**Background**

We sell automation equipment from a catalogue to machine shops, technical colleges and test labs. They ask for a six-axis industrial robot arm on its own pedestal that can tend a machine in the morning and carry a display in the afternoon. We expect to sell 1,500 a year. The control cabinet exists and is supplied separately.

**Goals**

- Carry 10 kg, with its centre of mass up to 100 mm ahead of the tool flange and 100 mm off its axis.
- Reach at least 1.4 m from the base axis to the wrist centre, all round the pedestal with no dead sector.
- Bring the wrist centre to any height from 1.0 to 2.0 m above the floor, one metre out from the base axis.
- Axis speeds from base to flange: 150, 150, 150, 360, 360 and 450°/s.
- Return to a taught point within 0.1 mm.
- Hold position with full load when power fails. Each joint can then be released singly by hand.
- Let the owner's fitter exchange any motor on site without opening a joint.

**Constraints**

- Floor area at most 1.1 m square on flat concrete; anchors are allowed. Total mass at most 850 kg.
- With the display off, the wrist passes a gap 160 mm wide.
- Tool flange to ISO 9409-1-50-6-M6. A 27-inch monitor of about 4 kg, VESA 100, is delivered on it.
- The cabinet's cables end in one size 16B power plug and one M23 signal plug. Brake circuits are 24 V.
- Dust and splashing coolant, IP54, up to 45 °C.
- Production cost of arm and pedestal at most €13,000, without cabinet and monitor.

The designer's answer:

**What the shoulder has to hold**

The worst static case is the arm stretched level with 10 kg on the flange. I estimate 31 kg for tube and wrist, 25 kg for the elbow housing with its motors, and 37 kg for the lower arm and its rod. These masses need weighing on the first arm.

For reach I take links of 705 mm and 755 mm, with the forearm 135 mm above the elbow and the shoulder 100 mm ahead of the base axis. With the elbow at its -60° end, shoulder to wrist is 1,450 mm, so the reach is 1,550 mm.

The obvious layout puts the elbow's motor and gearbox at the elbow. Then the shoulder motor carries everything: 456 N·m for the mass at the elbow (66 kg × 9.81 × 0.705), 103 for the lower arm, about 245 for the forearm's own moment and 70 for a 10 kg motor. That is about 875 N·m before the gearbox is counted.

I choose a parallel rod instead. Both motors sit at the shoulder, and a 200 mm crank and a rod hold the forearm's angle. The forearm's moment goes to motor 3, and motor 2 sees only weights: 456 + 127, about 580 N·m. The price is a rod, a crank and their bearings, and motor 3 must also turn when axis 2 moves.

At 65° of elbow travel the rod's lever shrinks to 85 mm. The 1,000 N·m peak allowed there makes 12 kN in the rod. Its 44 × 24 mm section carries that at about 15 N/mm² where two 4.5 mm tooling holes weaken it, and about 45 at their edges; common ductile iron yields at about 250. The 25 mm rod pin, loaded 17 mm from its support, sees about 130 N/mm², so it is tempered 42CrMo4, which yields above 650.

**One gear train, three times**

Bought precision reducers would give less play, but three large ones a robot weigh heavily on a €13,000 target. I use two spur stages, 12:115 and 12:127, for 101:1. Motor, pinion, wheel and countershaft are the same on axes 1 to 3, so 4,500 sets a year share their tooling. The two shoulder gearboxes face each other and use one cover casting.

A 2 kW servo with 7.6 N·m gives 7.6 × 101 = 770 N·m, or about 730 after losses. Axis 2 needs 580 and axis 3 needs 245. Axis 1 lifts nothing. I put its stretched inertia near 115 kg·m², so the 1,600 N·m peak reaches 150°/s in about a fifth of a second, rotor inertia not counted.

At that peak the last mesh carries 1,600 / 0.127 = 12.6 kN over a 38 mm face. The nearer countershaft bearing takes about 9 kN of its 22 kN static rating. The gears are case-hardened 16MnCr5, and the large ones are forged with a thin web. The crossed roller bearing of axis 1 sees 2 × 2,600 / 0.15 = 35 kN with axes 2 and 3 both at peak. The push of its own last mesh and the weight bring that to about 57 kN, against 77 kN.

Play is the weak side of spur gears. Adjustable bearing seats would add parts inside an oil-filled case. I bore the seats straight into the castings and grind countershafts in five grades of tooth thickness, 0.02 mm apart, so each case gets the one that fits.

**A full turn with wires through the middle**

The motor of axis 1 rides on the frame, and its countershaft pinion walks round a gear fixed to the foot. That leaves the centre free for the harness, which twists over a 400 mm length inside the hub and a rubber boot.

A fixed lug against the 25 mm stop pin would meet it about 6° early on each side. A swinging pawl gives way by 19° and stops the frame about 1° past 180°. Polyurethane dampers with metal behind them end axes 2 and 3.

**A wrist without motors**

A 450 W wrist motor is 180 mm long, too long to lie across a 160 mm wrist. All three therefore sit behind the elbow, where they also balance the forearm. Motor 4 turns the tube at 54:1. Motor 5 drives a hollow shaft, and motor 6 a shaft inside it. Bevel gears and a spur train in each cheek bring them to 60:1 and 50:1. None of the robot's own wires crosses axes 4 to 6.

The load's centre lies at most 210 mm from axes 4 and 5, which is 21 N·m, plus a little for the tilt body. I allow 50 and 45 N·m rated. Axis 6 needs 10 of its 18 N·m. The slender inner shaft is a compromise: at peak torque it twists by about 5 mrad as seen at the flange.

**Iron, aluminium and plate**

Frame, covers, lower arm, rod, tube and wrist are sand-cast ductile iron, which is stiff and suits 1,500 a year without costly dies. The elbow housing is sand-cast aluminium, because each kilogram there costs axis 2 another 7 N·m. Motor hoods, three to a robot, are gravity die cast.

Standing on the floor, the arm couldn't reach 2.0 m up at one metre out: shoulder to wrist would be 1,650 mm. An 800 mm pedestal puts the shoulder at 1,415 mm. It is a 450 × 8 mm pipe welded between plates with four gussets. Under 2.6 kN·m the pipe itself bends by about 0.03 mrad. Weight alone won't hold it at full speed: friction gives at best 0.3 × 7,400 N × 0.6 m = 1,330 N·m against axis 1's 1,600. Four M20 anchors do, at 1,600 / (4 × 0.61) = 660 N of shear each; their pull when the moving arm tips the pedestal has to be worked out before release.

**Wires, assembly and service**

Both plugs meet one plate at the foot's rear. One harness branches to motors 1 to 3, then runs through the lower arm to a box behind the wrist motors, clamped on both sides of every joint it crosses. A board in the foot reads the resolvers, and a second carries six brake-release buttons.

Gear sets are built on the bench and lowered into their cases with countershaft and large gear in mesh. Foot and main motors follow. Lower arm, crank and rod then drop between the gearboxes together, followed by upper arm and wrist. A main motor comes out after its hood and four screws. For a wrist motor the tray and connection box come off first, as one unit.

**Against the brief**

- Payload: met on static torque at every axis; endurance is to be tested.
- Reach: met, 1,550 mm against 1,400, and ±180° at the base.
- Height: met; one metre out, 1.0 to 2.0 m needs only 11 to 64° on axis 2.
- Speeds: met for each axis moving alone, at 2,540 rpm of 3,000 on the main motors and at most 3,750 of 4,000 on the wrist's. Axes 2 and 3, or any two wrist axes, can't both run at full speed where their motor turns add up.
- Repeatability: to be tested for approach from one side. From both sides it is missed: 0.4 mrad of play on axis 1 is 0.6 mm at full reach. The controller must therefore be set before delivery to bring each axis to a taught point always from the same side, which costs some cycle time.
- Holding: met; the brakes give 12 × 101 = 1,200 N·m on axis 2, which needs 580, and over 100 N·m on axis 4, which needs about 21.
- Release by hand: met with a battery. Each brake has its own button, but it needs 24 V, and in a power cut a cabinet without a backup supply gives none. A portable 24 V lead battery of 2 Ah is therefore to be packed with every robot; it adds to the cost. With the cabinet switched off, the battery's 16B plug takes the place of the cabinet's power plug. It feeds only the buttons, through a 1.5 A fuse and a key switch that guards against unwanted release. A main motor's brake draws 0.6 A, so even half the charge lasts 1 / 0.6 = 1.7 hours. The owner must keep the battery charged. Axes 2 and 3 drop when released, so the arm must be supported before their buttons are pressed. An off-centre load can turn axes 4 to 6 too, so it must be held before theirs are pressed.
- Motor exchange: met, but the arm must be propped first, since the brake leaves with the motor. A gearcase whose oil stands above the motor's opening is drained too, and the joint's zero is set again afterwards.
- Floor area: met, 980 mm square of 1,100. Mass: met, 755 kg estimated of 850.
- Wrist width: met, about 140 mm over the screw heads for a gap of 160.
- Flange, monitor mounting and plugs: met, with six M6 on a 50 mm circle, VESA 100 holes, one 16B and one M23 socket, and 24 V brakes. A route for the monitor's own cable is missing: its clips along the arm and its slack at each axis have to be worked out.
- IP54 and 45 °C: to be tested.
- Cost: not costed. Quotes for castings, gears and bought parts at 1,500 a year must be added up against the €13,000 before release. The shared gear trains, the common cover and the welded pedestal serve it.

The model doesn't yet have the route of the monitor's own cable, nor the release battery with its plug, fuse and key switch.

Two weak spots remain. Where several axes near their ends, wrist or connection box can reach frame and pedestal, and the monitor the tube, so the controller is set to keep them out of those corners. And an overrun at speed bends the base's stop pin, which is then renewed.

design.py (build123d, millimetres) builds the pieces and their assembly, and ends with product, the parts list, where each made piece names the folder of its shop programs. Its other words: bodies: what moves as one, the first standing still; joins: how the copies of a body hold; joints: a tree, each at 0 in the pose drawn; stops: copies that meet at the end of a range; loops: pins that close a linkage; couples: gears, screws, belts and cables; followers: pushed along until they touch; order: each copy with the way it comes from, and how far; show: about six seconds of the product at work; pushed: stays until it is moved on; yearly: how many are made in a year; spec: the ratings, loads, sizes and flows of such a product; drives: what moves each axis; tools: tool points with their payload; harnesses: wires and cables with their ends, holds and runs, cut to length; tolerances: datums, sizes and fits that matter, by piece. Part 1 of 6:

FILE: design.py
"""Six-axis parallel-rod robot for 10 kg, on a welded pedestal, carrying a monitor."""
import math
from bisect import bisect
from collections import namedtuple
from functools import cache
from itertools import accumulate

from build123d import *


# ---------------------------------------------------------------- axes and pose
SHOULDER_X, SHOULDER_Z = -100, 615  # axis 2 from axis 1 and from the mounting face
ARM_L, CRANK_L, ELBOW_RISE, FOREARM_L, FLANGE_Z = 705, 200, 135, 755, 85
FOOT_TURN, ARM_LEAN, TUBE_LIFT, WRIST_LIFT = 55, 31, 1, 2
# Each range is that of one axis. Where ends come together, the controller keeps box and wrist off frame and pedestal, and the monitor off the tube.
RANGES = {1: (-180, 180), 2: (-100, 110), 3: (-60, 65), 4: (-200, 200), 5: (-120, 120), 6: (-400, 400)}
POSE = {1: -FOOT_TURN, 2: -ARM_LEAN, 3: ARM_LEAN - TUBE_LIFT, 4: 0, 5: WRIST_LIFT, 6: 0}

# ---------------------------------------------------------------- shop practice
DRAFT, EDGE, SLIP, GLUE_GAP, TIGHT = 2, 0.5, 0.04, 0.025, 0.02  # casting draft, lead-in chamfer, play of a spigot and of a bonded seat, grip of a press fit
FRONT_GRIP, REAR_GRIP = 0.09, 0.08  # the rings of axis 4 go into the aluminium housing at 130 C, stay tight in it up to 70 C, and have clearance C4 to make up for the grip
PITCH = {3: 0.5, 4: 0.7, 5: 0.8, 6: 1, 8: 1.25, 10: 1.5, 12: 1.75, 16: 2}
CLEAR = {3: 3.4, 4: 4.5, 5: 5.5, 6: 6.6, 8: 9, 10: 11, 12: 13.5, 16: 18.5}
SINK = {4: 8, 5: 10, 6: 11, 8: 15, 10: 20, 16: 36}  # counterbores and spot faces
KEY_DEPTHS = {3: (1.8, 1.4), 4: (2.5, 1.8), 6: (3.5, 2.8)}  # DIN 6885, in shaft and hub
CORD, GROOVE_W, GROOVE_H = 2, 3, 1.5  # O-rings and their face grooves
RUBBER_T, RUBBER_GAP, FOAM_T = 1, 0.8, 3  # soft flat gaskets, free and squeezed; foam is squeezed down to steel stops
RELIEF_H, CAST_BEVEL = 1.5, 1  # under the inner ring of a bearing in a blind seat; round the machined pads of castings
MARK_D, MARK_H = 3, 1  # two drilled marks stand side by side at each joint's zero

# ---------------------------------------------------------------- gears
# A gear grinder outside the shop grinds and crowns the hardened flanks to ISO 1328 grade 5; the programs here hob them to that finished size
# The seats of a gear train are bored straight into its case. Countershafts and idlers are ground in five grades of tooth thickness, 0.02 apart,
# and each case gets the grade for its measured centre distance, so that nothing is set inside it.
PRESSURE_ANGLE, SHIFT = 20, 0.4
GEAR_POSITION, WRIST_POSITION, SEAT_POSITION = 0.05, 0.03, 0.1
BACKLASH, FINE_BACKLASH, BEVEL_BACKLASH, MOTOR_BACKLASH = 0.02, 0.01, 0.005, 0.03  # in modules, off each gear
Teeth = namedtuple("Teeth", "module count shift low high backlash", defaults=(BACKLASH,))
Bevel = namedtuple("Bevel", "module count mate face bore hub back")
MAIN_PINION, MAIN_WHEEL = Teeth(1.25, 12, SHIFT, 179, 197, MOTOR_BACKLASH), Teeth(1.25, 115, -SHIFT, 180, 195, MOTOR_BACKLASH)
COUNTER_TEETH = Teeth(2, 12, SHIFT, 136, 178, FINE_BACKLASH)
OUTPUT_TEETH, FIXED_TEETH = Teeth(2, 127, -SHIFT, 138, 176, FINE_BACKLASH), Teeth(2, 127, -SHIFT, 224, 262, FINE_BACKLASH)
TUBE_TEETH, LAYSHAFT_TEETH = Teeth(1.25, 108, -SHIFT, -31, -15), Teeth(1.25, 12, SHIFT, -32, -13)
REAR_WHEELS = {4: Teeth(1, 72, -SHIFT, -75, -67), 5: Teeth(1, 108, -SHIFT, -47, -39), 6: Teeth(1, 90, -SHIFT, -63, -55)}
REAR_PINIONS = {axis: Teeth(1, 12, SHIFT, -79, wheel.high + 1) for axis, wheel in REAR_WHEELS.items()}
CROSS_TEETH, IDLER_TEETH, CHEEK_TEETH = (Teeth(1.5, count, 0, 54, 64, FINE_BACKLASH) for count in (18, 27, 60))
BEVEL_PINION_5, BEVEL_WHEEL_5 = Bevel(1.5, 24, 48, 10, 18, 28, 50), Bevel(1.5, 48, 24, 10, 12, 20, 34)
BEVEL_PINION_6, BEVEL_WHEEL_6 = Bevel(1.25, 16, 32, 6, 8, 14, 29), Bevel(1.25, 32, 16, 6, 12, 20, 34)
MITRE = Bevel(2, 18, 18, 7, 15, 30, 27)


def centres(a, b):
    return a.module * (a.count + b.count) / 2


def polar(r, angle, about=(0, 0)):
    return about[0] + r * math.cos(math.radians(angle)), about[1] + r * math.sin(math.radians(angle))


def bolt_circle(d, count, start=0, about=(0, 0)):
    return [polar(d / 2, start + 360 * k / count, about) for k in range(count)]


def both_sides(points):
    return [(x, side * y) for x, y in points for side in (1, -1)]


MIDDLE = [(0, 0)]

# ---------------------------------------------------------------- bearings and seals: bore, outside, width
Ring = namedtuple("Ring", "bore outside width")
Taper = namedtuple("Taper", "bore outside width cone cup")  # ISO 355
OUTPUT_BEARING, ELBOW_BEARING, FLANGE_BEARING, SPIN_BEARING = Taper(110, 150, 25, 25, 20), Taper(40, 68, 19, 19, 14.5), Taper(25, 47, 15, 15, 11.5), Taper(15, 35, 11.75, 11, 10)
SLEW, BALL_3001 = Ring(90, 210, 25), Ring(12, 28, 12)
ROLLER_204, BALL_6004, BALL_7001, BALL_6901 = Ring(20, 47, 14), Ring(20, 42, 12), Ring(12, 28, 8), Ring(12, 24, 6)
BALL_61822, BALL_61818, TILT_BEARING, ROD_BEARING = Ring(110, 140, 16), Ring(90, 115, 13), Ring(60, 78, 10), Ring(25, 52, 23)
HUB_SEAL, NECK_SEAL, OUTPUT_SEAL, TUBE_SEAL = Ring(140, 170, 15), Ring(90, 110, 12), Ring(110, 130, 12), Ring(120, 140, 12)
ELBOW_SEAL, TILT_SEAL, FLANGE_SEAL, SHAFT_SEAL = Ring(50, 68, 7), Ring(60, 72, 4), Ring(32, 42, 7), Ring(25, 35, 7)
NEEDLES, BUSH, BUSH_FLANGE, SHIM, GASKET_STOP = Ring(12, 16, 10), Ring(10, 12, 9), Ring(10, 18, 1), Ring(12.1, 17, 1), Ring(4.3, 8, 2)
TOOTHED_WASHERS = {4: Ring(4.3, 8, 0.5), 5: Ring(5.3, 10, 0.6)}  # DIN 6798, drawn pressed flat
# These shims are picked by thickness at assembly, and set each pair of bearings and each bevel mesh.
OUTPUT_SHIM, ELBOW_SHIM, TUBE_SHIM, TILT_SHIM = Ring(136, 149.6, 1), Ring(58, 67.6, 0.5), Ring(108, 114.6, 0.5), Ring(60.2, 65.5, 0.5)
FLANGE_SHIM, CUP_SHIM, SPIN_SHIM = Ring(25.1, 31, 4), Ring(39, 46.8, 4), Ring(15.1, 20, 3.5)
BEVEL_SHIM, SPIN_MITRE_SHIM, FLANGE_MITRE_SHIM = Ring(12.1, 17, 1), Ring(15.1, 22, 1), Ring(15.1, 30, 1)
WHEEL_SHIM, INNER_SHIM, INNER_END_PLAY = Ring(20.1, 28, 0.5), Ring(10.1, 16, 1), 0.04
# The upper countershaft bearing of axis 1 stands above the oil: it runs in grease, which a nipple feeds and a dished ring under it keeps in.
GREASE_RING, GREASE_DISH, NIPPLE_AT, NIPPLE_M, NIPPLE_L = Ring(20.1, 45, 0.5), 1.2, -13, 6, 5.5


def journal(ring):
    """The shaft in an inner ring or a hub."""
    return ring.bore + TIGHT * (2 if ring is OUTPUT_BEARING else 1 if ring.bore > 30 else 0.5)


def bonded(ring):
    """The shaft in a thin inner ring, which slides on over retaining compound and so keeps its clearance."""
    return ring.bore - GLUE_GAP


def floating(ring):
    """The shaft in the inner ring of a bearing that must slide along it (g6, with fitting paste)."""
    return ring.bore - 0.025


def housed(ring, grip=TIGHT):
    """The bore round an outer ring; the smallest ring takes half the grip."""
    return ring.outside - (grip / 2 if ring is BALL_6901 else grip)


# ---------------------------------------------------------------- pedestal
PEDESTAL_H, FLOOR_PLATE_W, FLOOR_PLATE_T, PLATE_CORNER = 800, 980, 20, 60
TOP_PLATE_R, TOP_PLATE_REAR, TOP_PLATE_REAR_W, TOP_PLATE_T, VENT_D = 312, 450, 420, 25, 60
ANCHORS, ANCHOR_D = both_sides([(-430, 430), (430, 430)]), 22  # for four floor anchors M20, which work at full speed needs
COLUMN_D, COLUMN_WALL = 450, 8
GUSSET_T, GUSSET_TOP, GUSSET_FOOT, GUSSET_COUNT = 20, 292, 475, 4
COLUMN_H = PEDESTAL_H - FLOOR_PLATE_T - TOP_PLATE_T

# ---------------------------------------------------------------- foot: z from the mounting face, x to the rear
DRUM_X, DRUM_R, FOOT_REAR, FOOT_REAR_W, FOOT_CORNER = 22, 275, 409, 340, 30
SKIRT_Z, FOOT_H, FOOT_WALL, DISH_Z, DISH_RIM = 12, 130, 11, 112, 26
FOOT_BOLTS, LUG_R, LUG_H = [(-272, 0), *both_sides([(210, 260)])], 41, 48
FOOT_PINS, FOOT_PIN_D, FOOT_PIN_L, FOOT_PIN_RISE = both_sides([(FOOT_BOLTS[1][0] - 25, FOOT_BOLTS[1][1])]), 12, 30, 10  # they locate the robot on its pedestal
FOOT_OUTLINE = [(DRUM_X, 0, DRUM_R), *[(FOOT_REAR - FOOT_CORNER, s * (FOOT_REAR_W / 2 - FOOT_CORNER), FOOT_CORNER) for s in (-1, 1)]]
SEAT_R, SEAT_Z, SEAT_T, MOUND_R, CABLE_BORE = 90, 152, 24, 176, 70
DISH_RIBS, UNDER_RIBS, RIB_T, RIB_Z = (-60, 60), (-160, -115, -70, 70, 115, 160), 13, 62
# The stop pin bears the stalled drive. An overrun at speed bends it before pawl or pegs give, which takes up the energy; it is then renewed.
STOP_PIN_AT, STOP_PIN_D, STOP_PIN_SHANK, STOP_PIN_TOP, STOP_BOSS_R, STOP_BOSS_Z, STOP_PIN_FOOT = (-208, 0), 25, 22, 195, 24, 120, 88
FLOOR_SCREWS, FLOOR_SHEET_T = both_sides([(-226, 70), (-130, 208), (60, 253), (260, 192), (386, 143)]), 3
FLOOR_GASKET_T, FLOOR_STOP, LUG_RIM = 6, Ring(6.4, 12, 4), 14  # the rim that the foam seals on runs round the lugs
FLOOR_SHEET_Z = SKIRT_Z - FLOOR_STOP.width - FLOOR_SHEET_T
FOOT_CLAMP, FOOT_CLAMP_Z = (205, 0), 80
EARTH_AT, EARTH_Z, EARTH_TAG_T, PANEL_EARTH = (255, 62), 92, 0.8, (20, -28)
HATCH_AT, HATCH_L, HATCH_W, HATCH_T, HATCH_Z, HATCHWAY_L, HATCHWAY_W = (336, -20), 126, 250, 6, 132, 108, 212
HATCH_SCREWS = both_sides([(x, HATCH_W / 2 - 8) for x in (-48, 0, 48)])
BOARD_ON_HATCH, BATTERY_ON_HATCH, HATCH_STANDOFF = (0, -25), (0, 80), 8
BOARD_L, BOARD_W, BOARD_T = 150, 100, 1.6
BOARD_HOLES, BOARD_HOLE_D, BOARD_CORNER = both_sides([(s * (BOARD_L / 2 - 6), BOARD_W / 2 - 6) for s in (-1, 1)]), 4.3, 2
RESOLVER_PLUGS = {axis: (-50, 15 * (3.5 - axis)) for axis in RANGES}
BATTERY_L, BATTERY_W, BATTERY_H, BATTERY_HOLES = 70, 36, 20, [(-43, 0), (43, 0)]
WINDOW_W, WINDOW_H, WINDOW_Z, PANEL_W, PANEL_H, PANEL_T, GASKET_T, GASKET_GAP = 236, 74, 68, 272, 106, 5, 2, 1.6
PANEL_SCREWS = both_sides([(x, 45) for x in (-126, 0, 126)])
POWER_AT, POWER_W, POWER_H, POWER_FLANGE, POWER_SCREWS = (-9, 0), 82, 35, (113, 43), both_sides([(-51.5, 16), (51.5, 16)])  # bulkhead housing size 16B
SIGNAL_AT, SIGNAL_D, SIGNAL_SCREWS = (-88, 0), 20, both_sides([(-12, 12), (12, 12)])
BRAKE_BOARD_AT, BRAKE_BOARD_W, BRAKE_BOARD_H, BRAKE_STANDOFF = (84, 0), 62, 68, 8.5
BRAKE_BOARD_HOLES, BRAKE_BOARD_HOLE_D, BRAKE_PLUG_Y = both_sides([(s * (BRAKE_BOARD_W / 2 - 5), 20) for s in (-1, 1)]), 3.2, 27
BUTTONS, BUTTON_D, BUTTON_GUARD_H, BUTTON_GUARD_T = [(x, y) for y in (8, -8) for x in (-16, 0, 16)], 11, 50, 2

# ---------------------------------------------------------------- shoulder gearboxes: z outward from the robot's middle, x toward the motor
GEAR_LINE = -48
COUNTER_X = centres(COUNTER_TEETH, OUTPUT_TEETH)
MOTOR_X = COUNTER_X + centres(MAIN_PINION, MAIN_WHEEL)
CASE_R, CASE_NOSE_R, BOLT_INSET = 178, 110, 17
CASE_WALL, TUB_WALL, BOLT_BOSS_R, PAN_BOLT_INSET = 18, 15, 10.5, 14  # the walls are thick enough to feed the screws' bosses as the iron freezes
CASE = [(0, 0, CASE_R), (MOTOR_X, 0, CASE_NOSE_R)]
HUB_Z, CASE_BACK, CASE_FLOOR, JOINT_Z = 92, 100, 110, 160
INNER_BEARING_Z, COUNTER_BEARING_Z, OUTER_BEARING_Z, OUTPUT_SEAL_Z = 111, 120, 199, 98
BEARING_BOSS_R, COUNTER_BOSS_R, SEAL_BOSS_R, SEAL_BOSS_Z = 88, 35, 80, 96
COVER_CROWN = [(180, -1), (196, -12), (205, -32), (209, -54)]  # height, inset from the rim
COVER_ROOM = [(180, -31), (192, -41), (OUTER_BEARING_Z, -56)]
CAP_Z, CAP_R, CAP_T, CAP_BOSS_R, CAP_EAR_R, CAP_HOLE_D = 230, 88, 5, 97, 9, 132
CAP_O_RING, HUB_PLUG_T, CASE_DRAIN, DRAIN_BOSS_R = 154, 10, (76, 48), 11  # the drain by radius and angle from the motor
BLISTER_X, BLISTER_R, BLISTER_Z, MOTOR_Z, COVER_SCREW_Z, SCALLOP_D = 132, 42, 225, 217, 189, 22
ROUND_BOSS_X, ROUND_BOSS_R, ROUND_BOSS_Z = 124, 32, 229
PLUG_BOSS_R, PLUG_Z, PLUG_M, SMALL_PLUG_M, TAPER_PLUG_L = 21, 212, 16, 10, 8
FINE_PITCH = {16: 1.5, 10: 1}  # DIN 908 plugs
CAP_SCREWS, OIL_PLUGS = bolt_circle(172, 3, 60), both_sides([polar(122, 115)])
OUTPUT_SCREWS, CENTRE_PIN_D, OUTPUT_BORE, OUTPUT_WEB_Z, OUTPUT_SHOULDER = bolt_circle(74, 12, 15), 20, 95, 116, 122
DRIVE_PIN_AT, DRIVE_PIN_D, OUTPUT_PIN_L = (21, 0), 12, 40  # the drive pin is pressed into the gear, and its diamond end keys arm or crank
CUP_NOTCHES, CUP_NOTCH_D, CUP_NOTCH_H = bolt_circle(127, 3), 20, 4  # in the shoulders behind the cups, for a drift or the claws of a puller
GEAR_RIM, GEAR_WEB, FORGE_DRAFT = 15, 12, 7
EAR_Y, EAR_R, LIFT_W, LIFT_T, LIFT_FOOT, LIFT_FLAT, LIFT_ARM, LIFT_BEND, LIFT_R, LIFT_EYE = 196, 20, 66, 6, 15, 15, 70, 40, 8, 32


def round_case(case, inset, hub, flank, nose):
    """Places on a line inside a gear case's rim: angles at the hub, shares of the flank, angles at the nose."""
    (_, _, big), (far, _, small) = case
    square = math.degrees(math.acos((big - small) / far))
    half = [*(polar(big - inset, a) for a in hub), *(polar(big + (small - big) * t - inset, square, (far * t, 0)) for t in flank), *(polar(small - inset, a, (far, 0)) for a in nose)]
    return half + [(x, -y) for x, y in half[::-1] if y > 1]


COVER_SCREWS, COVER_DOWELS = round_case(CASE, BOLT_INSET, (180, 138, 95), (0.3, 0.85), (30,)), round_case(CASE, BOLT_INSET, (75,), (), ())

# ---------------------------------------------------------------- frame, pan and axis 1: z from the mounting face
TRAIN_1_Z = FIXED_TEETH.low - OUTPUT_TEETH.low
TUB_ROOF = OUTER_BEARING_Z + TRAIN_1_Z
TUB_TURN, MOTOR_1_TURN = -17, -20  # motor 1 stands off centre, so that the tie rod passes beside it
TUB_R, TUB_NOSE_R, PAN_JOINT, DECK_Z, NECK_BOSS_R, NECK_TOP = 160, 92, 220, 295, 70, 313
NECK_SEAL_Z, BRACKET_Z, TRUNK_AT, PAN_DRAIN, PAN_DRAIN_Z = 300, 320, (0, -20), (195, -35), 205
TUB = [(0, 0, TUB_R), (MOTOR_X, 0, TUB_NOSE_R)]
STAND = [(228, -156, 156, 156, 154), (330, -184, 160, 157, 112), (540, -236, 50, 150, 84)]  # height, front, rear, half width, corner
STAND_WALL, STAND_FRONT_Z, STAND_REAR_Z, CASE_PARTING = 11, 378, 312, CASE_BACK + 16
STAND_SILL = [(-260, STAND_FRONT_Z - 24), (-140, STAND_FRONT_Z + 24), (0, STAND_REAR_Z), (260, STAND_REAR_Z)]
STAND_HOLES = [(-60, 325), (35, 320)]  # they drain the deck and hold the casting on the mill
PAN_SCREWS, PAN_DOWELS = round_case(TUB, PAN_BOLT_INSET, (160, 120, 80), (0.35, 0.78), (35,)), round_case(TUB, PAN_BOLT_INSET, (100,), (), ())
PAN_FLANGE_Z, PAN_SCREW_Z, PAN_BOTTOM, PAN_NECK_R = 204, 207, 162, 124
SLEW_Z, HUB_SEAL_Z, PAN_BOSS_Z = 190, 170, 197
SLEW_INNER_SCREWS, SLEW_OUTER_SCREWS, SLEW_SINK = bolt_circle(112, 12), bolt_circle(187, 12, 15), 8.6
HUB_PIN_D, HUB_PIN_DEPTH, HUB_PIN_TURN, HUB_PIN_L, SLEW_PIN_L = 10, 12, 15, 24, 50  # diamond pins key the hub to the foot, and bearing and gear to the hub
(HUB_PIN, *HUB_SCREWS), HUB_SPIGOT, SPIGOT_L, SLEW_O_RING = bolt_circle(118, 12, HUB_PIN_TURN), 92, 8, 95
PAWL_X, PAWL_L, PAWL_W, PAWL_T, PAWL_EYE_R, PAWL_PIVOT, PAWL_SWING = 288, 92, 20, 12, 16, 16, 19
PAWL_PEG_R, PEG_D, PEG_L, PEG_DEPTH, PAWL_PILOT = 50, 16, 30, 18, 4
BRACKET_SCREWS, BRACKET_T, BRACKET_W, BRACKET_LEGS = [(-14, -82), (14, -82)], 4, 48, (41, 197)
FRAME_CLAMP_Z, DECK_PLUG, DECK_CLIP, DECK_CLIP_TURN = 510, (0, 79), (78, 44), 155  # the high clamp leaves the harness 400 along axis 1 to twist in
MOTOR_CLAMP_AT, WING_H, WING_CORNER = (72, 470), 40, 6  # across, height
GUARD_X, GUARD_W, GUARD_T, GUARD_FOOT, GUARD_LEGS, GUARD_BEND = 316, 60, 2, 228, (40, 70, 128), 28
GUARD_SCREWS, GUARD_PAD_H = [(-20, 248), (20, 248)], 40  # across, height

# ---------------------------------------------------------------- servo motors: z from the flange's face to the rear
Motor = namedtuple("Motor", "flange flange_t body corner length circle screw hole shaft nose socket socket_l pin gap_d stack o_ring")
MAIN_MOTOR = Motor(118, 14, 112, 44, 163, 140, 8, 9, 24, 20, 12, 26, 4, 64, 80, 88)
WRIST_MOTOR = Motor(70, 8, 68, 33, 180, 82, 5, 6, 16, 16, 10, 18, 3, 36, 70, 44)
MOTOR_SPIGOT, SPIGOT_H, PINION_HOLE, RESOLVER_D, RESOLVER_H, SOCKET_Y, SOCKET_Z = 80, 3, 36, 64, 35, 11, 27
HOOD = [(0, 0, 61), (86, -22, 40), (86, 22, 40)]
HOOD_PLATE_T, HOOD_H, HOOD_TOP, HOOD_WALL, HOOD_DISC_R, HOOD_KNOB_R, HOOD_SCREWS = 3, 38, 47, 4, 52, 25, bolt_circle(98, 4, 45)
HOOD_GROMMET, HOOD_NOSE_SCREWS = (96, 0), both_sides([(109, 45)])
SMALL_GROMMET, LARGE_GROMMET = Ring(10, 24, 3), Ring(15, 32, 4)  # bore, panel hole that passes the plugs, panel
TERMINAL_W, TERMINAL_H, TERMINAL_L, GLAND_D, GLAND_L, GLAND_X = 40, 20, 18, 15, 12, 10

# ---------------------------------------------------------------- lower arm: x to the elbow, y to the front, z to gearbox 2
ARM_ROWS = [(-120, -118, 122, 88, 5), (30, -112, 124, 88, 5), (110, -66, 127, 86, 4.5), (200, -24, 128, 83, 3.6), (320, -20, 124, 79, 3.2),
            (450, -30, 114, 75, 3.2), (565, -44, 104, 72, 3.4), (640, -54, 74, 72, 4.5), (ARM_L + 56, -56, 56, 72, 5)]  # x, rear, front, half width, fullness
ARM_HUB_R, ARM_HEAD_R, ARM_WALL, FORK_Z, HEAD_FORK_Z, HEAD_Z, FAR_CHEEK_Z = 120, 56, 7, 66, 48, 75, -90
FORK = [(-140, -150), (225, -150), (225, -50), (150, 30), (150, 150), (-140, 150)]
HEAD_FORK = [(565, -90), (790, -90), (790, 130), (602, 130), (602, 20), (565, -20)]
ARM_PAD_R, ARM_BEARING_PAD_R, HEAD_PAD_R, CRANK_BEARING_Z, ARM_LIP_D = 60, 86, 36, -86, 133
FIN = [(172, 135, 14), (470, 102, 6), (200, 150, 10), (168, 150, 10)]
FIN_T, FRONT_DAMPER, REAR_DAMPER = 32, (182, 160), (490, -47)
REAR_BOSS_H, REAR_BOSS_HALF_W = 20, 30  # the boss is wide enough to hold its damper in line with the tie rod
FIN_ROOM = [(212, 112, 8), (400, 100, 6), (400, 106, 6), (210, 143, 8)]  # the fin is hollow behind the damper's boss
BROW_X, BROW_Y, BROW_R, BROW_HALF_W = 588, 90, 13, 54  # the upper arm stays clear of the brow while the rod's damper bears the stalled drive
LARGE_DAMPER, SMALL_DAMPER = (30, 20, 8), (25, 15, 6)  # across, high, thread
HEEL_X, HEEL_Y, HEEL_Z, HEEL_TOP, HEEL_L, OVERRUN = 150, -47, 81, 87, 38, 0.5  # the heel meets the frame's damper so many degrees past the rear end of axis 2
ANVIL_W, ANVIL_GAP, STOP_BLOCK_L = 18, 5, 30  # after this gap the heel lands on an iron anvil beside the damper, before the arm can reach motor 1
ARM_CLAMPS, CLAMP_PAD_R, CLAMP_PAD_Z, ARM_CLAMP_SEAT = [(250, 50), (520, 48)], 14, 56, 70
CLAMP_RISE, CLAMP_L, CLAMP_THREAD, TRUNK_D, BRANCH_D = 22, 20, 8.6, 22, 16
BRACKET_Y = TRUNK_AT[1] - CLAMP_RISE
# A rubber boot shuts the foot's room from the neck up to the frame's clamp. Both its ends turn with the frame, and the wires twist inside it
BOOT_WALL, BOOT_FLANGE_R, BOOT_PLUG_L, BOOT_RING_T, BOOT_RING_BORE, BOOT_SCREWS = 2.5, 69, 7, 3, 100, bolt_circle(124, 6)
BOOT_COLLAR_D = TRUNK_D + 2 * BOOT_WALL
BOOT_CLAMP_D = BOOT_COLLAR_D - 1
BOOT = [(NECK_TOP, 0, 81), (346, -13, 55), (378, -22.5, 37), (484, -22.5, 37), (FRAME_CLAMP_Z - 13, TRUNK_AT[1], BOOT_COLLAR_D), (FRAME_CLAMP_Z + 12, TRUNK_AT[1], BOOT_COLLAR_D)]  # height, y, diameter

# ---------------------------------------------------------------- crank, rod and elbow
CRANK_WEB, CRANK_HUB_R, CRANK_EYE_R, CRANK_SHOULDER, CRANK_HOLLOW_R = (-62, -34), 64, 34, 120, 42
# Each gearbox locates its own link, so the crank floats in its bearing: pushed in, it passes between the gearboxes, and its screws draw it out
CRANK_SEAT_Z = CRANK_BEARING_Z + BALL_61822.width + 1
ROD_Z, ROD_EYE_R, ROD_EYE_W, ROD_W, ROD_T, ROD_LIP_D = -17, 36, 30, 44, 24, 46
PIN_HEAD_D, PIN_HEAD_H, PIN_END_Z, PIN_WASHER = 32, 4, -60, Ring(8.4, 34, 4)
ELBOW_BEARING_Z, ELBOW_SEAL_Z, ELBOW_BOSS_R, ELBOW_BOSS_Z, ELBOW_CAP_D, ELBOW_CAP_T = 86, 78.5, 54, 108, 96, 7
ELBOW_CAP_SCREWS = bolt_circle(82, 3, 90)

# ---------------------------------------------------------------- upper arm housing: x to the rear, y up, from the elbow
EAR_IN, EAR_OUT = 78, 98
EAR = [(-122, 86, 8), (-12, -18, 57), (100, -6, 70), (204, -10, 33), (96, 30, -18), (66, 82, 12)]
TAIL_RIB, TAIL_RIB_H = [(40, -2, 12), (204, -2, 13)], 5
LEVER, LEVER_Z = [*EAR[1:5], (64, 32, 12)], -118  # the ear that the tie rod pulls on is twice as thick
BRIDGE = [(-112, 83, 9), (60, 83, 9)]
EAR_BLEND_Y, EAR_BLEND_Z, EAR_BLEND_R = 70.5, 74.5, 24
ROD_BOSS_R, TAIL_CLAMP, TAIL_CLAMP_SEAT, TAIL_CLAMP_TURN = 22, (172, -2), 89, -20
SIDE_BOSSES, SIDE_BOSS_R, SIDE_BOSS_Z = [(-151, ELBOW_RISE), (4, ELBOW_RISE)], 15, 91
TRAY_SCREWS, TRAY_HALF_W, TRAY_T, TRAY_Y, TRAY_TOP, TRAY_FRONT, TRAY_FLOOR_X = [(48, 59), (66, 59)], 100, 3, 40, 73, 38, 104

# ---------------------------------------------------------------- along the tube: z forward from the elbow, x up
BARREL_R, BARREL_ROOM_R, COLLAR_R, COLLAR_Z, NOSE_Z, BARREL_BLEND = 80, 69, 86, 165, 220, 20
GEARCASE = [(75, 0, 50), (70, 54, 20), (0, 0, 90), (-64, 66, 22), (0, 0, 90), (-64, -66, 22), (0, 0, 90), (70, -54, 20)]
GEARCASE_ROOM = [(75, 0, 40), (0, 0, 75)]
GEARCASE_FLOOR, GEARCASE_LIP, GEARCASE_Z, PLATE_PARTING, MOTOR_PLATE_Z = -12, -46, -78, -86, -95
HUMP = [(-34, 75, 47), (0, 72, 42), (72, 66, 26), (84, 60, 14)]  # z, height, radius
HUMP_ROOM = [(12, 71, 28), (68, 66, 16)]
LAYSHAFT_AT = (centres(LAYSHAFT_TEETH, TUBE_TEETH), 0)
MOTOR_ANGLES = {4: 232, 5: 225, 6: 135}
MOTOR_AT = {axis: polar(centres(REAR_PINIONS[axis], REAR_WHEELS[axis]), angle, LAYSHAFT_AT if axis == 4 else (0, 0)) for axis, angle in MOTOR_ANGLES.items()}
PLATE_SCREWS, PLATE_DOWELS = both_sides([(96, 43), (0, 82), (-50, 78)]) + [(-82.5, 0)], [(60, 66), (-28, -81)]
PLATE_PLUG, PLATE_PINION_HOLE = (36, 40), 22
TUBE_D, TUBE_WALL, TUBE_NECK_D, TUBE_START, TUBE_END, FRONT_BEARING_Z = 128, 7, 98, 223, 605, 189
TUBE_REAR_BORE, TUBE_FRONT_BORE, TUBE_END_L, CARRIER_D, CARRIER_Z = 60, 76, 28, 84, 581
WRIST_PILOT_D, WRIST_PILOT, WRIST_PIN = 82, 4, (54, 0)  # the bearing carrier stands out of the tube and centres the wrist, and a pin clocks it
TUBE_BLOCK_Z, TUBE_BLOCK_L, TUBE_BLOCK_W, TUBE_BLOCK_X = 288, 72, 44, -106
TUBE_GEAR_SCREWS, TUBE_PILOT = bolt_circle(77, 10), 66
HOLLOW_D, HOLLOW_BORE, HOLLOW_ENDS, HOLLOW_BEARING_Z, SEAL_TRACK_L = 28, 11, (-51, 625), (-32, 594), 15
HOLLOW_FLOAT = 2  # the front bearing locates the hollow shaft; the rear one slides in the tube gear
INNER_SHAFT_D, INNER_SHAFT_ENDS, BEVEL_PIN_Z = 10, (-70, 640), 631.5
INNER_CORD, INNER_CORD_SEAT = 1.2, 2  # an O-ring behind the rear bush keeps the oil of axis 4 and that of the wrist apart
BOX_Z, BOX_DEPTH, BOX_X, BOX_H, BOX_W, BOX_WALL, BOX_CORNER, LID_T = -287, 46, -11, 178, 196, 4, 14, 3  # it passes motor 1 and the frame when the arm bends over backward
BOX_SCREWS, LID_SCREWS = [(-78, y) for y in (-50, 0, 50)], both_sides([(BOX_X + s * (BOX_H / 2 - 9), BOX_W / 2 - 9) for s in (-1, 1)])
LEAD_GROMMETS, TRUNK_GROMMET = both_sides([(0, 72)]), (-34, BOX_Z - 25)
BOX_EARTH, BOX_EARTH_Z = (-45, 25), BOX_Z - 13
LEAD_CLIP_Z, LEAD_CLIP_W, LEAD_CLIP_L = -190, 20, 10
LEAD_D, LEAD_PITCH = {"motor": 6, "resolver": 4.3}, 10
LEAD_LANES = {(axis, kind): (math.copysign(LEAD_PITCH / 2, x), side * LEAD_PITCH / 2) for axis, (x, _) in MOTOR_AT.items() for kind, side in zip(LEAD_D, (1, -1))}

# ---------------------------------------------------------------- wrist: z forward from its centre, y along axis 5
WRIST_BACK = TUBE_END - FOREARM_L
IDLER_Z = -centres(IDLER_TEETH, CHEEK_TEETH)
CROSS_Z = IDLER_Z - centres(CROSS_TEETH, IDLER_TEETH)
CHEEK, CHEEK_POCKET = [(0, 0, 60), (CROSS_Z, 0, 36)], [(0, 0, 49), (CROSS_Z, 0, 24)]
CHEEK_IN, POCKET_Y, CHEEK_OUT, WRIST_COVER_T, TILT_BEARING_Y, CROSS_BEARING_Y = 36, 51, 65, 3, 41, 35
FORK_HALF_W, FORK_PAD_R = 39, 42  # the cheeks are cast well clear of the tilt body; the pads beside it are cut with the bearing seats
WRIST_COVER_SCREWS = both_sides([polar(54.5, 35), polar(54.5, 100), polar(30, 104, (CROSS_Z, 0))]) + [(CROSS_Z - 30, 0)]
KEEPER_AT, CROSS_HOLE_D, IDLER_PIN_Y, IDLER_PIN_END, IDLER_SHANK, DRAW_SCREW_Y = polar(20.5, 58, (CROSS_Z, 0)), 24, 34, CHEEK_OUT - 0.2, 18, 59.5
BEVEL_ROOM_R, BEVEL_ROOM_W, BEVEL_ROOM_CORNER, SWING_ROOM, FORK_FLOOR = 40, 64, 20, 38, -48
WRIST_SCREWS, WRIST_SCREW_Z, WRIST_PLUG_Z, WRIST_PLUG_X = both_sides([(-50, 20), (50, 20)]), -86, -120, 61
TILT_R, TILT_HALF_W, TILT_SEAT_Y, TILT_NOSE_D, TILT_NOSE_Z, TILT_BORE, NOSE_CAP_Z = 40, 35, 33, 68, 64, 42, 74
TRUNNION_SCREWS, TRUNNION_COLLAR_D, MITRE_HOLE_D, NOSE_CAP_SCREWS = bolt_circle(49, 8, 22.5), 66, 40, bolt_circle(57, 6)
FLANGE_D, FLANGE_T, FLANGE_RECESS, FLANGE_RECESS_H = 63, 10, 31.5, 6  # ISO 9409-1-50-6-M6
FLANGE_SCREWS, FLANGE_PIN = bolt_circle(50, 6, 30), (25, 0)
SPINDLE_END, END_CAP_Z, END_CAP_T, CUP_SHOULDER_D = 15, -32, 7, 44
CONE_Z = MITRE.back + FLANGE_MITRE_SHIM.width
FLANGE_BACKS = [CONE_Z + FLANGE_BEARING.width + k * CUP_SHIM.width for k in (0, 1)]
FLANGE_CUPS = [z + s * FLANGE_BEARING.cup for z, s in zip(FLANGE_BACKS, (-1, 1))]  # the nose cap clamps the two cups and their shim between these faces
SPIN_END = CONE_Z + 2 * SPIN_BEARING.cone + SPIN_SHIM.width
SPIN_BACKS = [CONE_Z + SPIN_BEARING.width, SPIN_END - SPIN_BEARING.width]

# ---------------------------------------------------------------- monitor
MONITOR_W, MONITOR_H, MONITOR_T, MONITOR_BEZEL, MONITOR_BACK, MONITOR_Z, MONITOR_Y = 620, 368, 45, 14, 22, 292, -105
MONITOR_CHIN, SENSOR_POD_X, SENSOR_POD_W, SENSOR_POD_H = 6, -268, 44, 12
SCREEN_W, SCREEN_H, SCREEN_GAP = MONITOR_W - 2 * MONITOR_BEZEL, MONITOR_H - 2 * MONITOR_BEZEL - MONITOR_CHIN, 1.5
VESA, VESA_RISE = both_sides([(-50, 50), (50, 50)]), 35  # VESA 100, above the monitor's middle
SCREEN_AT = (0, VESA_RISE - MONITOR_CHIN / 2)
HOLDER_T, HOLDER_R, HOLDER_NECK, HOLDER_PLATE = 10, 20, 66, 124

# ---------------------------------------------------------------- planes that pieces are drawn and machined on
GEARBOX_2 = Plane(Pos(SHOULDER_X, 0, SHOULDER_Z) * Rot(90, 0, 0) * Rot(0, 0, GEAR_LINE))
GEARBOX_3 = Plane(GEARBOX_2.location * Rot(180, 0, 0))
DECK = Plane(Rot(0, 0, TUB_TURN))
GEARBOX_1 = DECK.offset(TRAIN_1_Z)
MOTOR_1 = Plane(GEARBOX_1.location * Pos(MOTOR_X, 0) * Rot(0, 0, MOTOR_1_TURN) * Pos(-MOTOR_X, 0))
TUB_END = Plane(MOTOR_1.location * Pos(0, 0, -TRAIN_1_Z) * Plane.YZ.location)
REAR_STOP = Plane(GEARBOX_2.location * Rot(0, 0, 90 + RANGES[2][0] - OVERRUN - GEAR_LINE) * Pos(HEEL_X, HEEL_Y - LARGE_DAMPER[1], HEEL_Z) * Plane.ZX.location)
ROD_STOP = Plane(Pos(*REAR_DAMPER) * Rot(DRAFT, 0, 0) * Pos(0, 0, ROD_Z) * Plane.XZ.location)
PANEL = Plane(Pos(FOOT_REAR, 0, SKIRT_Z) * Rot(0, -DRAFT, 0) * Pos(0, 0, WINDOW_Z - SKIRT_Z) * Plane.YZ.location)
ALONG_TUBE = Plane(origin=(0, ELBOW_RISE, 0), x_dir=(0, 1, 0), z_dir=(-1, 0, 0))
BOX_BOTTOM = Plane(Pos(BOX_X - BOX_H / 2, 0, BOX_Z - BOX_DEPTH) * Rot(0, DRAFT, 0) * Pos(0, 0, BOX_DEPTH - BOX_Z) * Plane.YZ.location)

# ---------------------------------------------------------------- holes and keyways; each runs from mouth to floor along its plane's z
Holes = namedtuple("Holes", "kind at d mouth floor plane pitch", defaults=(Plane.XY, None))
Key = namedtuple("Key", "width length shaft middle")
COUNTER_KEY, LAYSHAFT_KEY, INNER_KEY = Key(6, 18, 20, 188.5), Key(4, 12, 12, -70), Key(3, 10, INNER_SHAFT_D, -59)
HOLLOW_KEY = Key(4, 12, 20, -39.5)
Flats = namedtuple("Flats", "d across count low high")  # driving flats on a shaft; a bevel gear sits on them
MITRE_SQUARE = Flats(journal(MITRE), 12, 4, SPINDLE_END, MITRE.back + EDGE)
CROSS_SOCKET, SQUARE_PLAY = Flats(BALL_7001.bore - TIGHT / 2 + GLUE_GAP, 9, 4, 22, BEVEL_WHEEL_5.back + EDGE), 0.1  # the round corners centre the wheel; retaining compound fills the play at the flats
CROSS_SQUARE = CROSS_SOCKET._replace(d=BALL_7001.bore - TIGHT / 2, across=CROSS_SOCKET.across - SQUARE_PLAY)
SOCKET_ROOM = 1  # beyond the cross shaft's end, so that the screw clamps the bevel wheel on its shim
HOLLOW_FLATS = Flats(journal(BEVEL_PINION_5), 16, 2, HOLLOW_BEARING_Z[1] + BALL_6004.width - EDGE, HOLLOW_ENDS[1])


def sunk(at, size, face, seat, far, plane=Plane.XY, d=None):
    """Counterbores from the face to the heads' seat, and clearance holes on to the far side."""
    return [Holes("spot", at, d or SINK[size], face, seat, plane), Holes("drill", at, CLEAR[size], seat, far, plane)]


def blind_seat(at, ring, mouth, floor, plane=Plane.XY):
    """A bearing's seat, with a relief under the inner ring."""
    return [Holes("bore", at, housed(ring), mouth, floor, plane), Holes("mill", at, round(0.78 * ring.outside), floor, floor + math.copysign(RELIEF_H, floor - mouth), plane)]


def counter_seat(mouth, floor, plane=Plane.XY):
    return blind_seat([(COUNTER_X, 0)], ROLLER_204, mouth, floor, plane)


def zero_mark(at, face, plane=Plane.XY):
    return Holes("drill", [at], MARK_D, face, face - MARK_H, plane)


def facing(plane, angle):
    """The plane that looks outward from another's z axis at that angle; its y runs along the axis."""
    return Plane(plane.location * Rot(0, 0, angle) * Plane.YZ.location)


def motor_screws(motor, about=(0, 0)):
    return bolt_circle(motor.circle, 4, 45, about)


def motor_seat(plane):
    at = (MOTOR_X, 0)
    return [Holes("bore", [at], MOTOR_SPIGOT, MOTOR_Z, MOTOR_Z - SPIGOT_H - 1, plane), Holes("mill", [at], PINION_HOLE, MOTOR_Z - SPIGOT_H - 1, OUTER_BEARING_Z - 1, plane),
            Holes("tap", motor_screws(MAIN_MOTOR, at), 8, MOTOR_Z, MOTOR_Z - 11.5, plane)]


def ear_screw(plane):
    return polar(EAR_Y, (90 - GEAR_LINE) * (1 if plane is GEARBOX_2 else -1))


def case_drain(plane):
    return polar(CASE_DRAIN[0], CASE_DRAIN[1] * (-1 if plane is GEARBOX_2 else 1), (MOTOR_X, 0))


def moved(points, by):
    return [(x + by[0], y + by[1]) for x, y in points]


PAWL_AT = polar(PAWL_X, -TUB_TURN)
PAWL_PEGS = [polar(PAWL_PEG_R, 180 - TUB_TURN + s * (PAWL_SWING + math.degrees(math.asin((PAWL_W + PEG_D) / 2 / PAWL_PEG_R))), PAWL_AT) for s in (-1, 1)]
PAWL_BOSS = [(*PAWL_AT, PAWL_EYE_R), *[(*at, PEG_D + 2) for at in PAWL_PEGS]]
HATCH_POSTS = moved([(y, x) for x, y in BOARD_HOLES], BOARD_ON_HATCH) + moved(BATTERY_HOLES, BATTERY_ON_HATCH)
HATCH_HOLES = [Holes("tap", HATCH_POSTS, 4, HATCH_T, -2), Holes("drill", HATCH_SCREWS, CLEAR[4], HATCH_T, -1)]
HUB_SCREW_Z = SEAT_Z - SEAT_T + 2
SHOULDER_MARK, ELBOW_MARK = 18, 13  # degrees ahead of the lower arm's line
MARKS = {
    "foot": zero_mark((0, SEAT_Z - 4), SEAT_R - 1.5, facing(Plane.XY, 90)), "pan": zero_mark((0, PAN_BOTTOM + 10), PAN_NECK_R - 5.5, facing(Plane.XY, 90 - TUB_TURN)),
    "frame": zero_mark((0, CASE_BACK + 20), CASE_R + 1.5, facing(GEARBOX_2, 90 + SHOULDER_MARK - GEAR_LINE)), "shoulder": zero_mark(polar(190, SHOULDER_MARK), 83.5),
    "head": zero_mark(polar(85, 180 - ELBOW_MARK, (ARM_L, 0)), 72), "ear": zero_mark(polar(66, -90 - ELBOW_MARK), EAR_OUT),
    "collar": zero_mark((0, NOSE_Z - 22), COLLAR_R, facing(ALONG_TUBE, 0)), "tube": zero_mark((0, TUBE_START + 6), TUBE_D / 2, Plane.YZ),
    "cheek": zero_mark((FORK_HALF_W + 5, 0), CHEEK[0][2] + 1, Plane.YZ), "tilt body": zero_mark((TILT_HALF_W - 6, 0), TILT_R - 1, Plane.YZ),
    "nose cap": zero_mark((NOSE_CAP_Z - 4, 0), TILT_NOSE_D / 2, Plane.ZX), "flange": zero_mark((FLANGE_Z - FLANGE_T + 4, 0), FLANGE_D / 2, Plane.ZX)}
TOP_PLATE_HOLES = [Holes("tap", FOOT_BOLTS, 16, TOP_PLATE_T, -4), Holes("ream", FOOT_PINS, FOOT_PIN_D, TOP_PLATE_T, TOP_PLATE_T + FOOT_PIN_RISE - FOOT_PIN_L)]
FOOT_HOLES = [
    Holes("bore", MIDDLE, HUB_SPIGOT, SEAT_Z, SEAT_Z - SPIGOT_L - 1),
    Holes("spot", [STOP_PIN_AT], STOP_PIN_D + 5, STOP_BOSS_Z + 3, STOP_BOSS_Z), Holes("ream", [STOP_PIN_AT], STOP_PIN_SHANK, STOP_BOSS_Z, STOP_PIN_FOOT - 4),
    *sunk(HUB_SCREWS, 10, HUB_SCREW_Z - 3, HUB_SCREW_Z, SEAT_Z + 4), Holes("tap", [EARTH_AT], 5, EARTH_Z, EARTH_Z + 11), Holes("tap", moved(HATCH_SCREWS, HATCH_AT), 4, HATCH_Z, HATCH_Z - 9.5),
    *sunk([FOOT_CLAMP], 6, DISH_Z, DISH_Z - 4, FOOT_CLAMP_Z - 1)]
FOOT_JIG_HOLES = [Holes("drill", FOOT_BOLTS, CLEAR[16], LUG_H, -1), Holes("tap", FLOOR_SCREWS, 6, SKIRT_Z, SKIRT_Z + 12), Holes("tap", PANEL_SCREWS, 6, 0, -14, PANEL),
                  Holes("ream", FOOT_PINS, FOOT_PIN_D, 0, FOOT_PIN_RISE + 2), Holes("ream", [HUB_PIN], HUB_PIN_D, SEAT_Z, SEAT_Z - HUB_PIN_DEPTH - 1), MARKS["foot"]]
HUB_HOLES = [Holes("tap", SLEW_INNER_SCREWS, 8, SLEW_Z, SLEW_Z - 20), Holes("tap", HUB_SCREWS, 10, SEAT_Z, SEAT_Z + 21),
             Holes("ream", [HUB_PIN], HUB_PIN_D, SLEW_Z, SLEW_Z - HUB_PIN_DEPTH), Holes("ream", [HUB_PIN], HUB_PIN_D, SEAT_Z, SEAT_Z + HUB_PIN_DEPTH)]
FIXED_GEAR_HOLES = sunk(SLEW_INNER_SCREWS, 8, FIXED_TEETH.high, FIXED_TEETH.high - 9, SLEW_Z + SLEW.width - 1)
FIXED_GEAR_PIN_HOLE = Holes("ream", [HUB_PIN], HUB_PIN_D, SLEW_Z + SLEW.width, SLEW_Z - HUB_PIN_DEPTH + SLEW_PIN_L + 1)
PAN_HOLES = [
    Holes("bore", MIDDLE, SLEW.outside + SLIP, PAN_JOINT, SLEW_Z), Holes("bore", MIDDLE, HUB_SEAL.outside, SLEW_Z, HUB_SEAL_Z),
    *counter_seat(PAN_JOINT, TRAIN_1_Z + COUNTER_BEARING_Z),
    Holes("tap", SLEW_OUTER_SCREWS, 8, SLEW_Z, SLEW_Z - 18), Holes("ream", PAN_DOWELS, 8, PAN_JOINT, PAN_JOINT - 9),
    *sunk(PAN_SCREWS, 8, PAN_FLANGE_Z - 1, PAN_SCREW_Z, PAN_JOINT + 1, d=16),
    Holes("bore", [PAWL_AT], PAWL_PIVOT, PAN_BOSS_Z, PAN_BOSS_Z + PAWL_PILOT), Holes("tap", [PAWL_AT], 8, PAN_BOSS_Z, PAN_BOSS_Z + 17),
    Holes("bore", PAWL_PEGS, PEG_D, PAN_BOSS_Z, PAN_BOSS_Z + PEG_DEPTH),
    Holes("spot", [PAN_DRAIN], 17, PAN_FLANGE_Z - 1, PAN_DRAIN_Z), Holes("tap", [PAN_DRAIN], SMALL_PLUG_M, PAN_DRAIN_Z, PAN_DRAIN_Z + 9.5, pitch=FINE_PITCH[SMALL_PLUG_M]),
    Holes("drill", [PAN_DRAIN], 8, PAN_JOINT, PAN_DRAIN_Z + 5)]

FRAME_HOLES = [
    Holes("tap", PAN_SCREWS, 8, PAN_JOINT, PAN_JOINT + 20, DECK), Holes("ream", PAN_DOWELS, 8, PAN_JOINT, PAN_JOINT + 12, DECK),
    Holes("bore", MIDDLE, NECK_SEAL.outside, TUB_ROOF, NECK_TOP + 4),
    *counter_seat(OUTER_BEARING_Z, OUTER_BEARING_Z + ROLLER_204.width, GEARBOX_1),
    *motor_seat(MOTOR_1),
    *[holes for side in (GEARBOX_2, GEARBOX_3) for holes in (
        Holes("bore", MIDDLE, housed(OUTPUT_BEARING, 2 * TIGHT), COUNTER_BEARING_Z + ROLLER_204.width, INNER_BEARING_Z, side),
        Holes("bore", MIDDLE, OUTPUT_SEAL.outside, INNER_BEARING_Z, SEAL_BOSS_Z - 1, side), Holes("mill", CUP_NOTCHES, CUP_NOTCH_D, INNER_BEARING_Z, INNER_BEARING_Z - CUP_NOTCH_H, side),
        *counter_seat(COUNTER_BEARING_Z + ROLLER_204.width, COUNTER_BEARING_Z, side),
        Holes("tap", COVER_SCREWS, 8, JOINT_Z, JOINT_Z - 19, side), Holes("ream", COVER_DOWELS, 8, JOINT_Z, JOINT_Z - 12, side),
        Holes("tap", [ear_screw(side)], 12, JOINT_Z, JOINT_Z - 22, side))]]
DRAIN_HOLES = [Holes("drill", STAND_HOLES, CLEAR[6], s * (STAND[1][3] + 1), s * (STAND[1][3] - STAND_WALL - 3), Plane.XZ) for s in (1, -1)]
EAR_TOOLING_HOLES = [Holes("drill", [ear_screw(side)], CLEAR[6], JOINT_Z + 4, CASE_BACK + 14, side) for side in (GEARBOX_2, GEARBOX_3)]  # they hold the frame on the mill
FRAME_JIG_HOLES = [
    Holes("tap", BRACKET_SCREWS, 6, BRACKET_Z, BRACKET_Z - 12), Holes("tap", [DECK_CLIP], 6, NECK_TOP, TUB_ROOF - 2), Holes("tap", GUARD_SCREWS, 6, GUARD_X, GUARD_X - 12, TUB_END),
    Holes("tap", BOOT_SCREWS, 4, NECK_TOP, NECK_TOP - 9), Holes("tap", [(COUNTER_X + NIPPLE_AT, 0)], NIPPLE_M, BLISTER_Z, OUTER_BEARING_Z + ROLLER_204.width - 1, GEARBOX_1),
    Holes("tap", [DECK_PLUG], SMALL_PLUG_M, NECK_TOP, TUB_ROOF - 2, pitch=FINE_PITCH[SMALL_PLUG_M]), Holes("tap", MIDDLE, LARGE_DAMPER[2], 0, -13, REAR_STOP),
    *[Holes("tap", [case_drain(side)], SMALL_PLUG_M, CASE_FLOOR, SEAL_BOSS_Z - 2, side, FINE_PITCH[SMALL_PLUG_M]) for side in (GEARBOX_2, GEARBOX_3)], MARKS["frame"]]
COVER_HOLES = [
    Holes("bore", MIDDLE, housed(OUTPUT_BEARING, 2 * TIGHT), OUTER_BEARING_Z, OUTER_BEARING_Z + OUTPUT_BEARING.width + OUTPUT_SHIM.width),
    Holes("mill", CUP_NOTCHES, CUP_NOTCH_D, CAP_Z, OUTER_BEARING_Z + OUTPUT_BEARING.width),
    *counter_seat(OUTER_BEARING_Z, OUTER_BEARING_Z + ROLLER_204.width), Holes("ream", COVER_DOWELS, 8, JOINT_Z, JOINT_Z + 9),
    *motor_seat(Plane.XY), *sunk(COVER_SCREWS, 8, COVER_CROWN[2][0], COVER_SCREW_Z, JOINT_Z - 1, d=SCALLOP_D),
    Holes("tap", CAP_SCREWS, 6, CAP_Z, CAP_Z - 11), Holes("tap", OIL_PLUGS, PLUG_M, PLUG_Z, COVER_ROOM[1][0] - 1, pitch=FINE_PITCH[PLUG_M])]
OUTPUT_GEAR_HOLES = [Holes("drill", OUTPUT_SCREWS, CLEAR[10], HUB_Z, OUTPUT_WEB_Z + 1)]
OUTPUT_GEAR_PIN_HOLE = Holes("ream", [DRIVE_PIN_AT], DRIVE_PIN_D, HUB_Z, OUTPUT_WEB_Z)
MAIN_WHEEL_HOLES = [Holes("drill", bolt_circle(88, 6, 30), 25, MAIN_WHEEL.high, MAIN_WHEEL.low - 1)]
HOOD_HOLES = [*sunk(HOOD_SCREWS, 5, HOOD_H + 3, HOOD_H - 6, -1), Holes("tap", HOOD_NOSE_SCREWS, 4, 0, 10)]
ARM_HOLES = [
    Holes("tap", OUTPUT_SCREWS, 10, HUB_Z, FORK_Z - 3), Holes("ream", MIDDLE, CENTRE_PIN_D, HUB_Z, FORK_Z - 1), Holes("ream", [DRIVE_PIN_AT], DRIVE_PIN_D, HUB_Z, HUB_Z - OUTPUT_PIN_L / 2),
    Holes("bore", MIDDLE, housed(BALL_61822), FAR_CHEEK_Z, CRANK_BEARING_Z + BALL_61822.width), Holes("mill", MIDDLE, ARM_LIP_D, CRANK_BEARING_Z + BALL_61822.width, 1 - FORK_Z),
    *[Holes("bore", [(ARM_L, 0)], ELBOW_BEARING.bore, s * HEAD_Z, s * (HEAD_FORK_Z - 1)) for s in (1, -1)],
    *sunk(ARM_CLAMPS, 6, HUB_Z - 8, ARM_CLAMP_SEAT, CLAMP_PAD_Z - 1, d=15)]
ARM_JIG_HOLES = [Holes("tap", [(0, FRONT_DAMPER[0])], 8, FRONT_DAMPER[1], FRONT_DAMPER[1] - 13, Plane.ZX),
                 Holes("tap", MIDDLE, SMALL_DAMPER[2], 0, -12, ROD_STOP), MARKS["shoulder"], MARKS["head"]]
CRANK_HOLES = [Holes("tap", OUTPUT_SCREWS, 10, -HUB_Z, 19 - HUB_Z), Holes("bore", MIDDLE, CENTRE_PIN_D, -HUB_Z, 21 - HUB_Z),
               Holes("ream", [DRIVE_PIN_AT], DRIVE_PIN_D, -HUB_Z, OUTPUT_PIN_L / 2 - HUB_Z), Holes("bore", [(CRANK_L, 0)], ROD_BEARING.bore, CRANK_WEB[0], CRANK_WEB[1] + 0.5)]
ROD_EYES = [(0, 0), (ARM_L, 0)]
ROD_TOOLING_HOLES = [Holes("drill", both_sides([(70, 10), (ARM_L - 70, 10)]), CLEAR[4], ROD_T / 2, -ROD_T / 2 - 1)]  # they hold the rod on the mill
ROD_HOLES = [Holes("bore", ROD_EYES, housed(ROD_BEARING, 2 * TIGHT), ROD_EYE_W / 2, -ROD_BEARING.width / 2), Holes("mill", ROD_EYES, ROD_LIP_D, -ROD_EYE_W / 2, 0.5 - ROD_BEARING.width / 2)]
ELBOW_CAP_HOLES = sunk(ELBOW_CAP_SCREWS, 5, ELBOW_BOSS_Z + ELBOW_CAP_T, ELBOW_BOSS_Z + 4, ELBOW_BOSS_Z - 1)
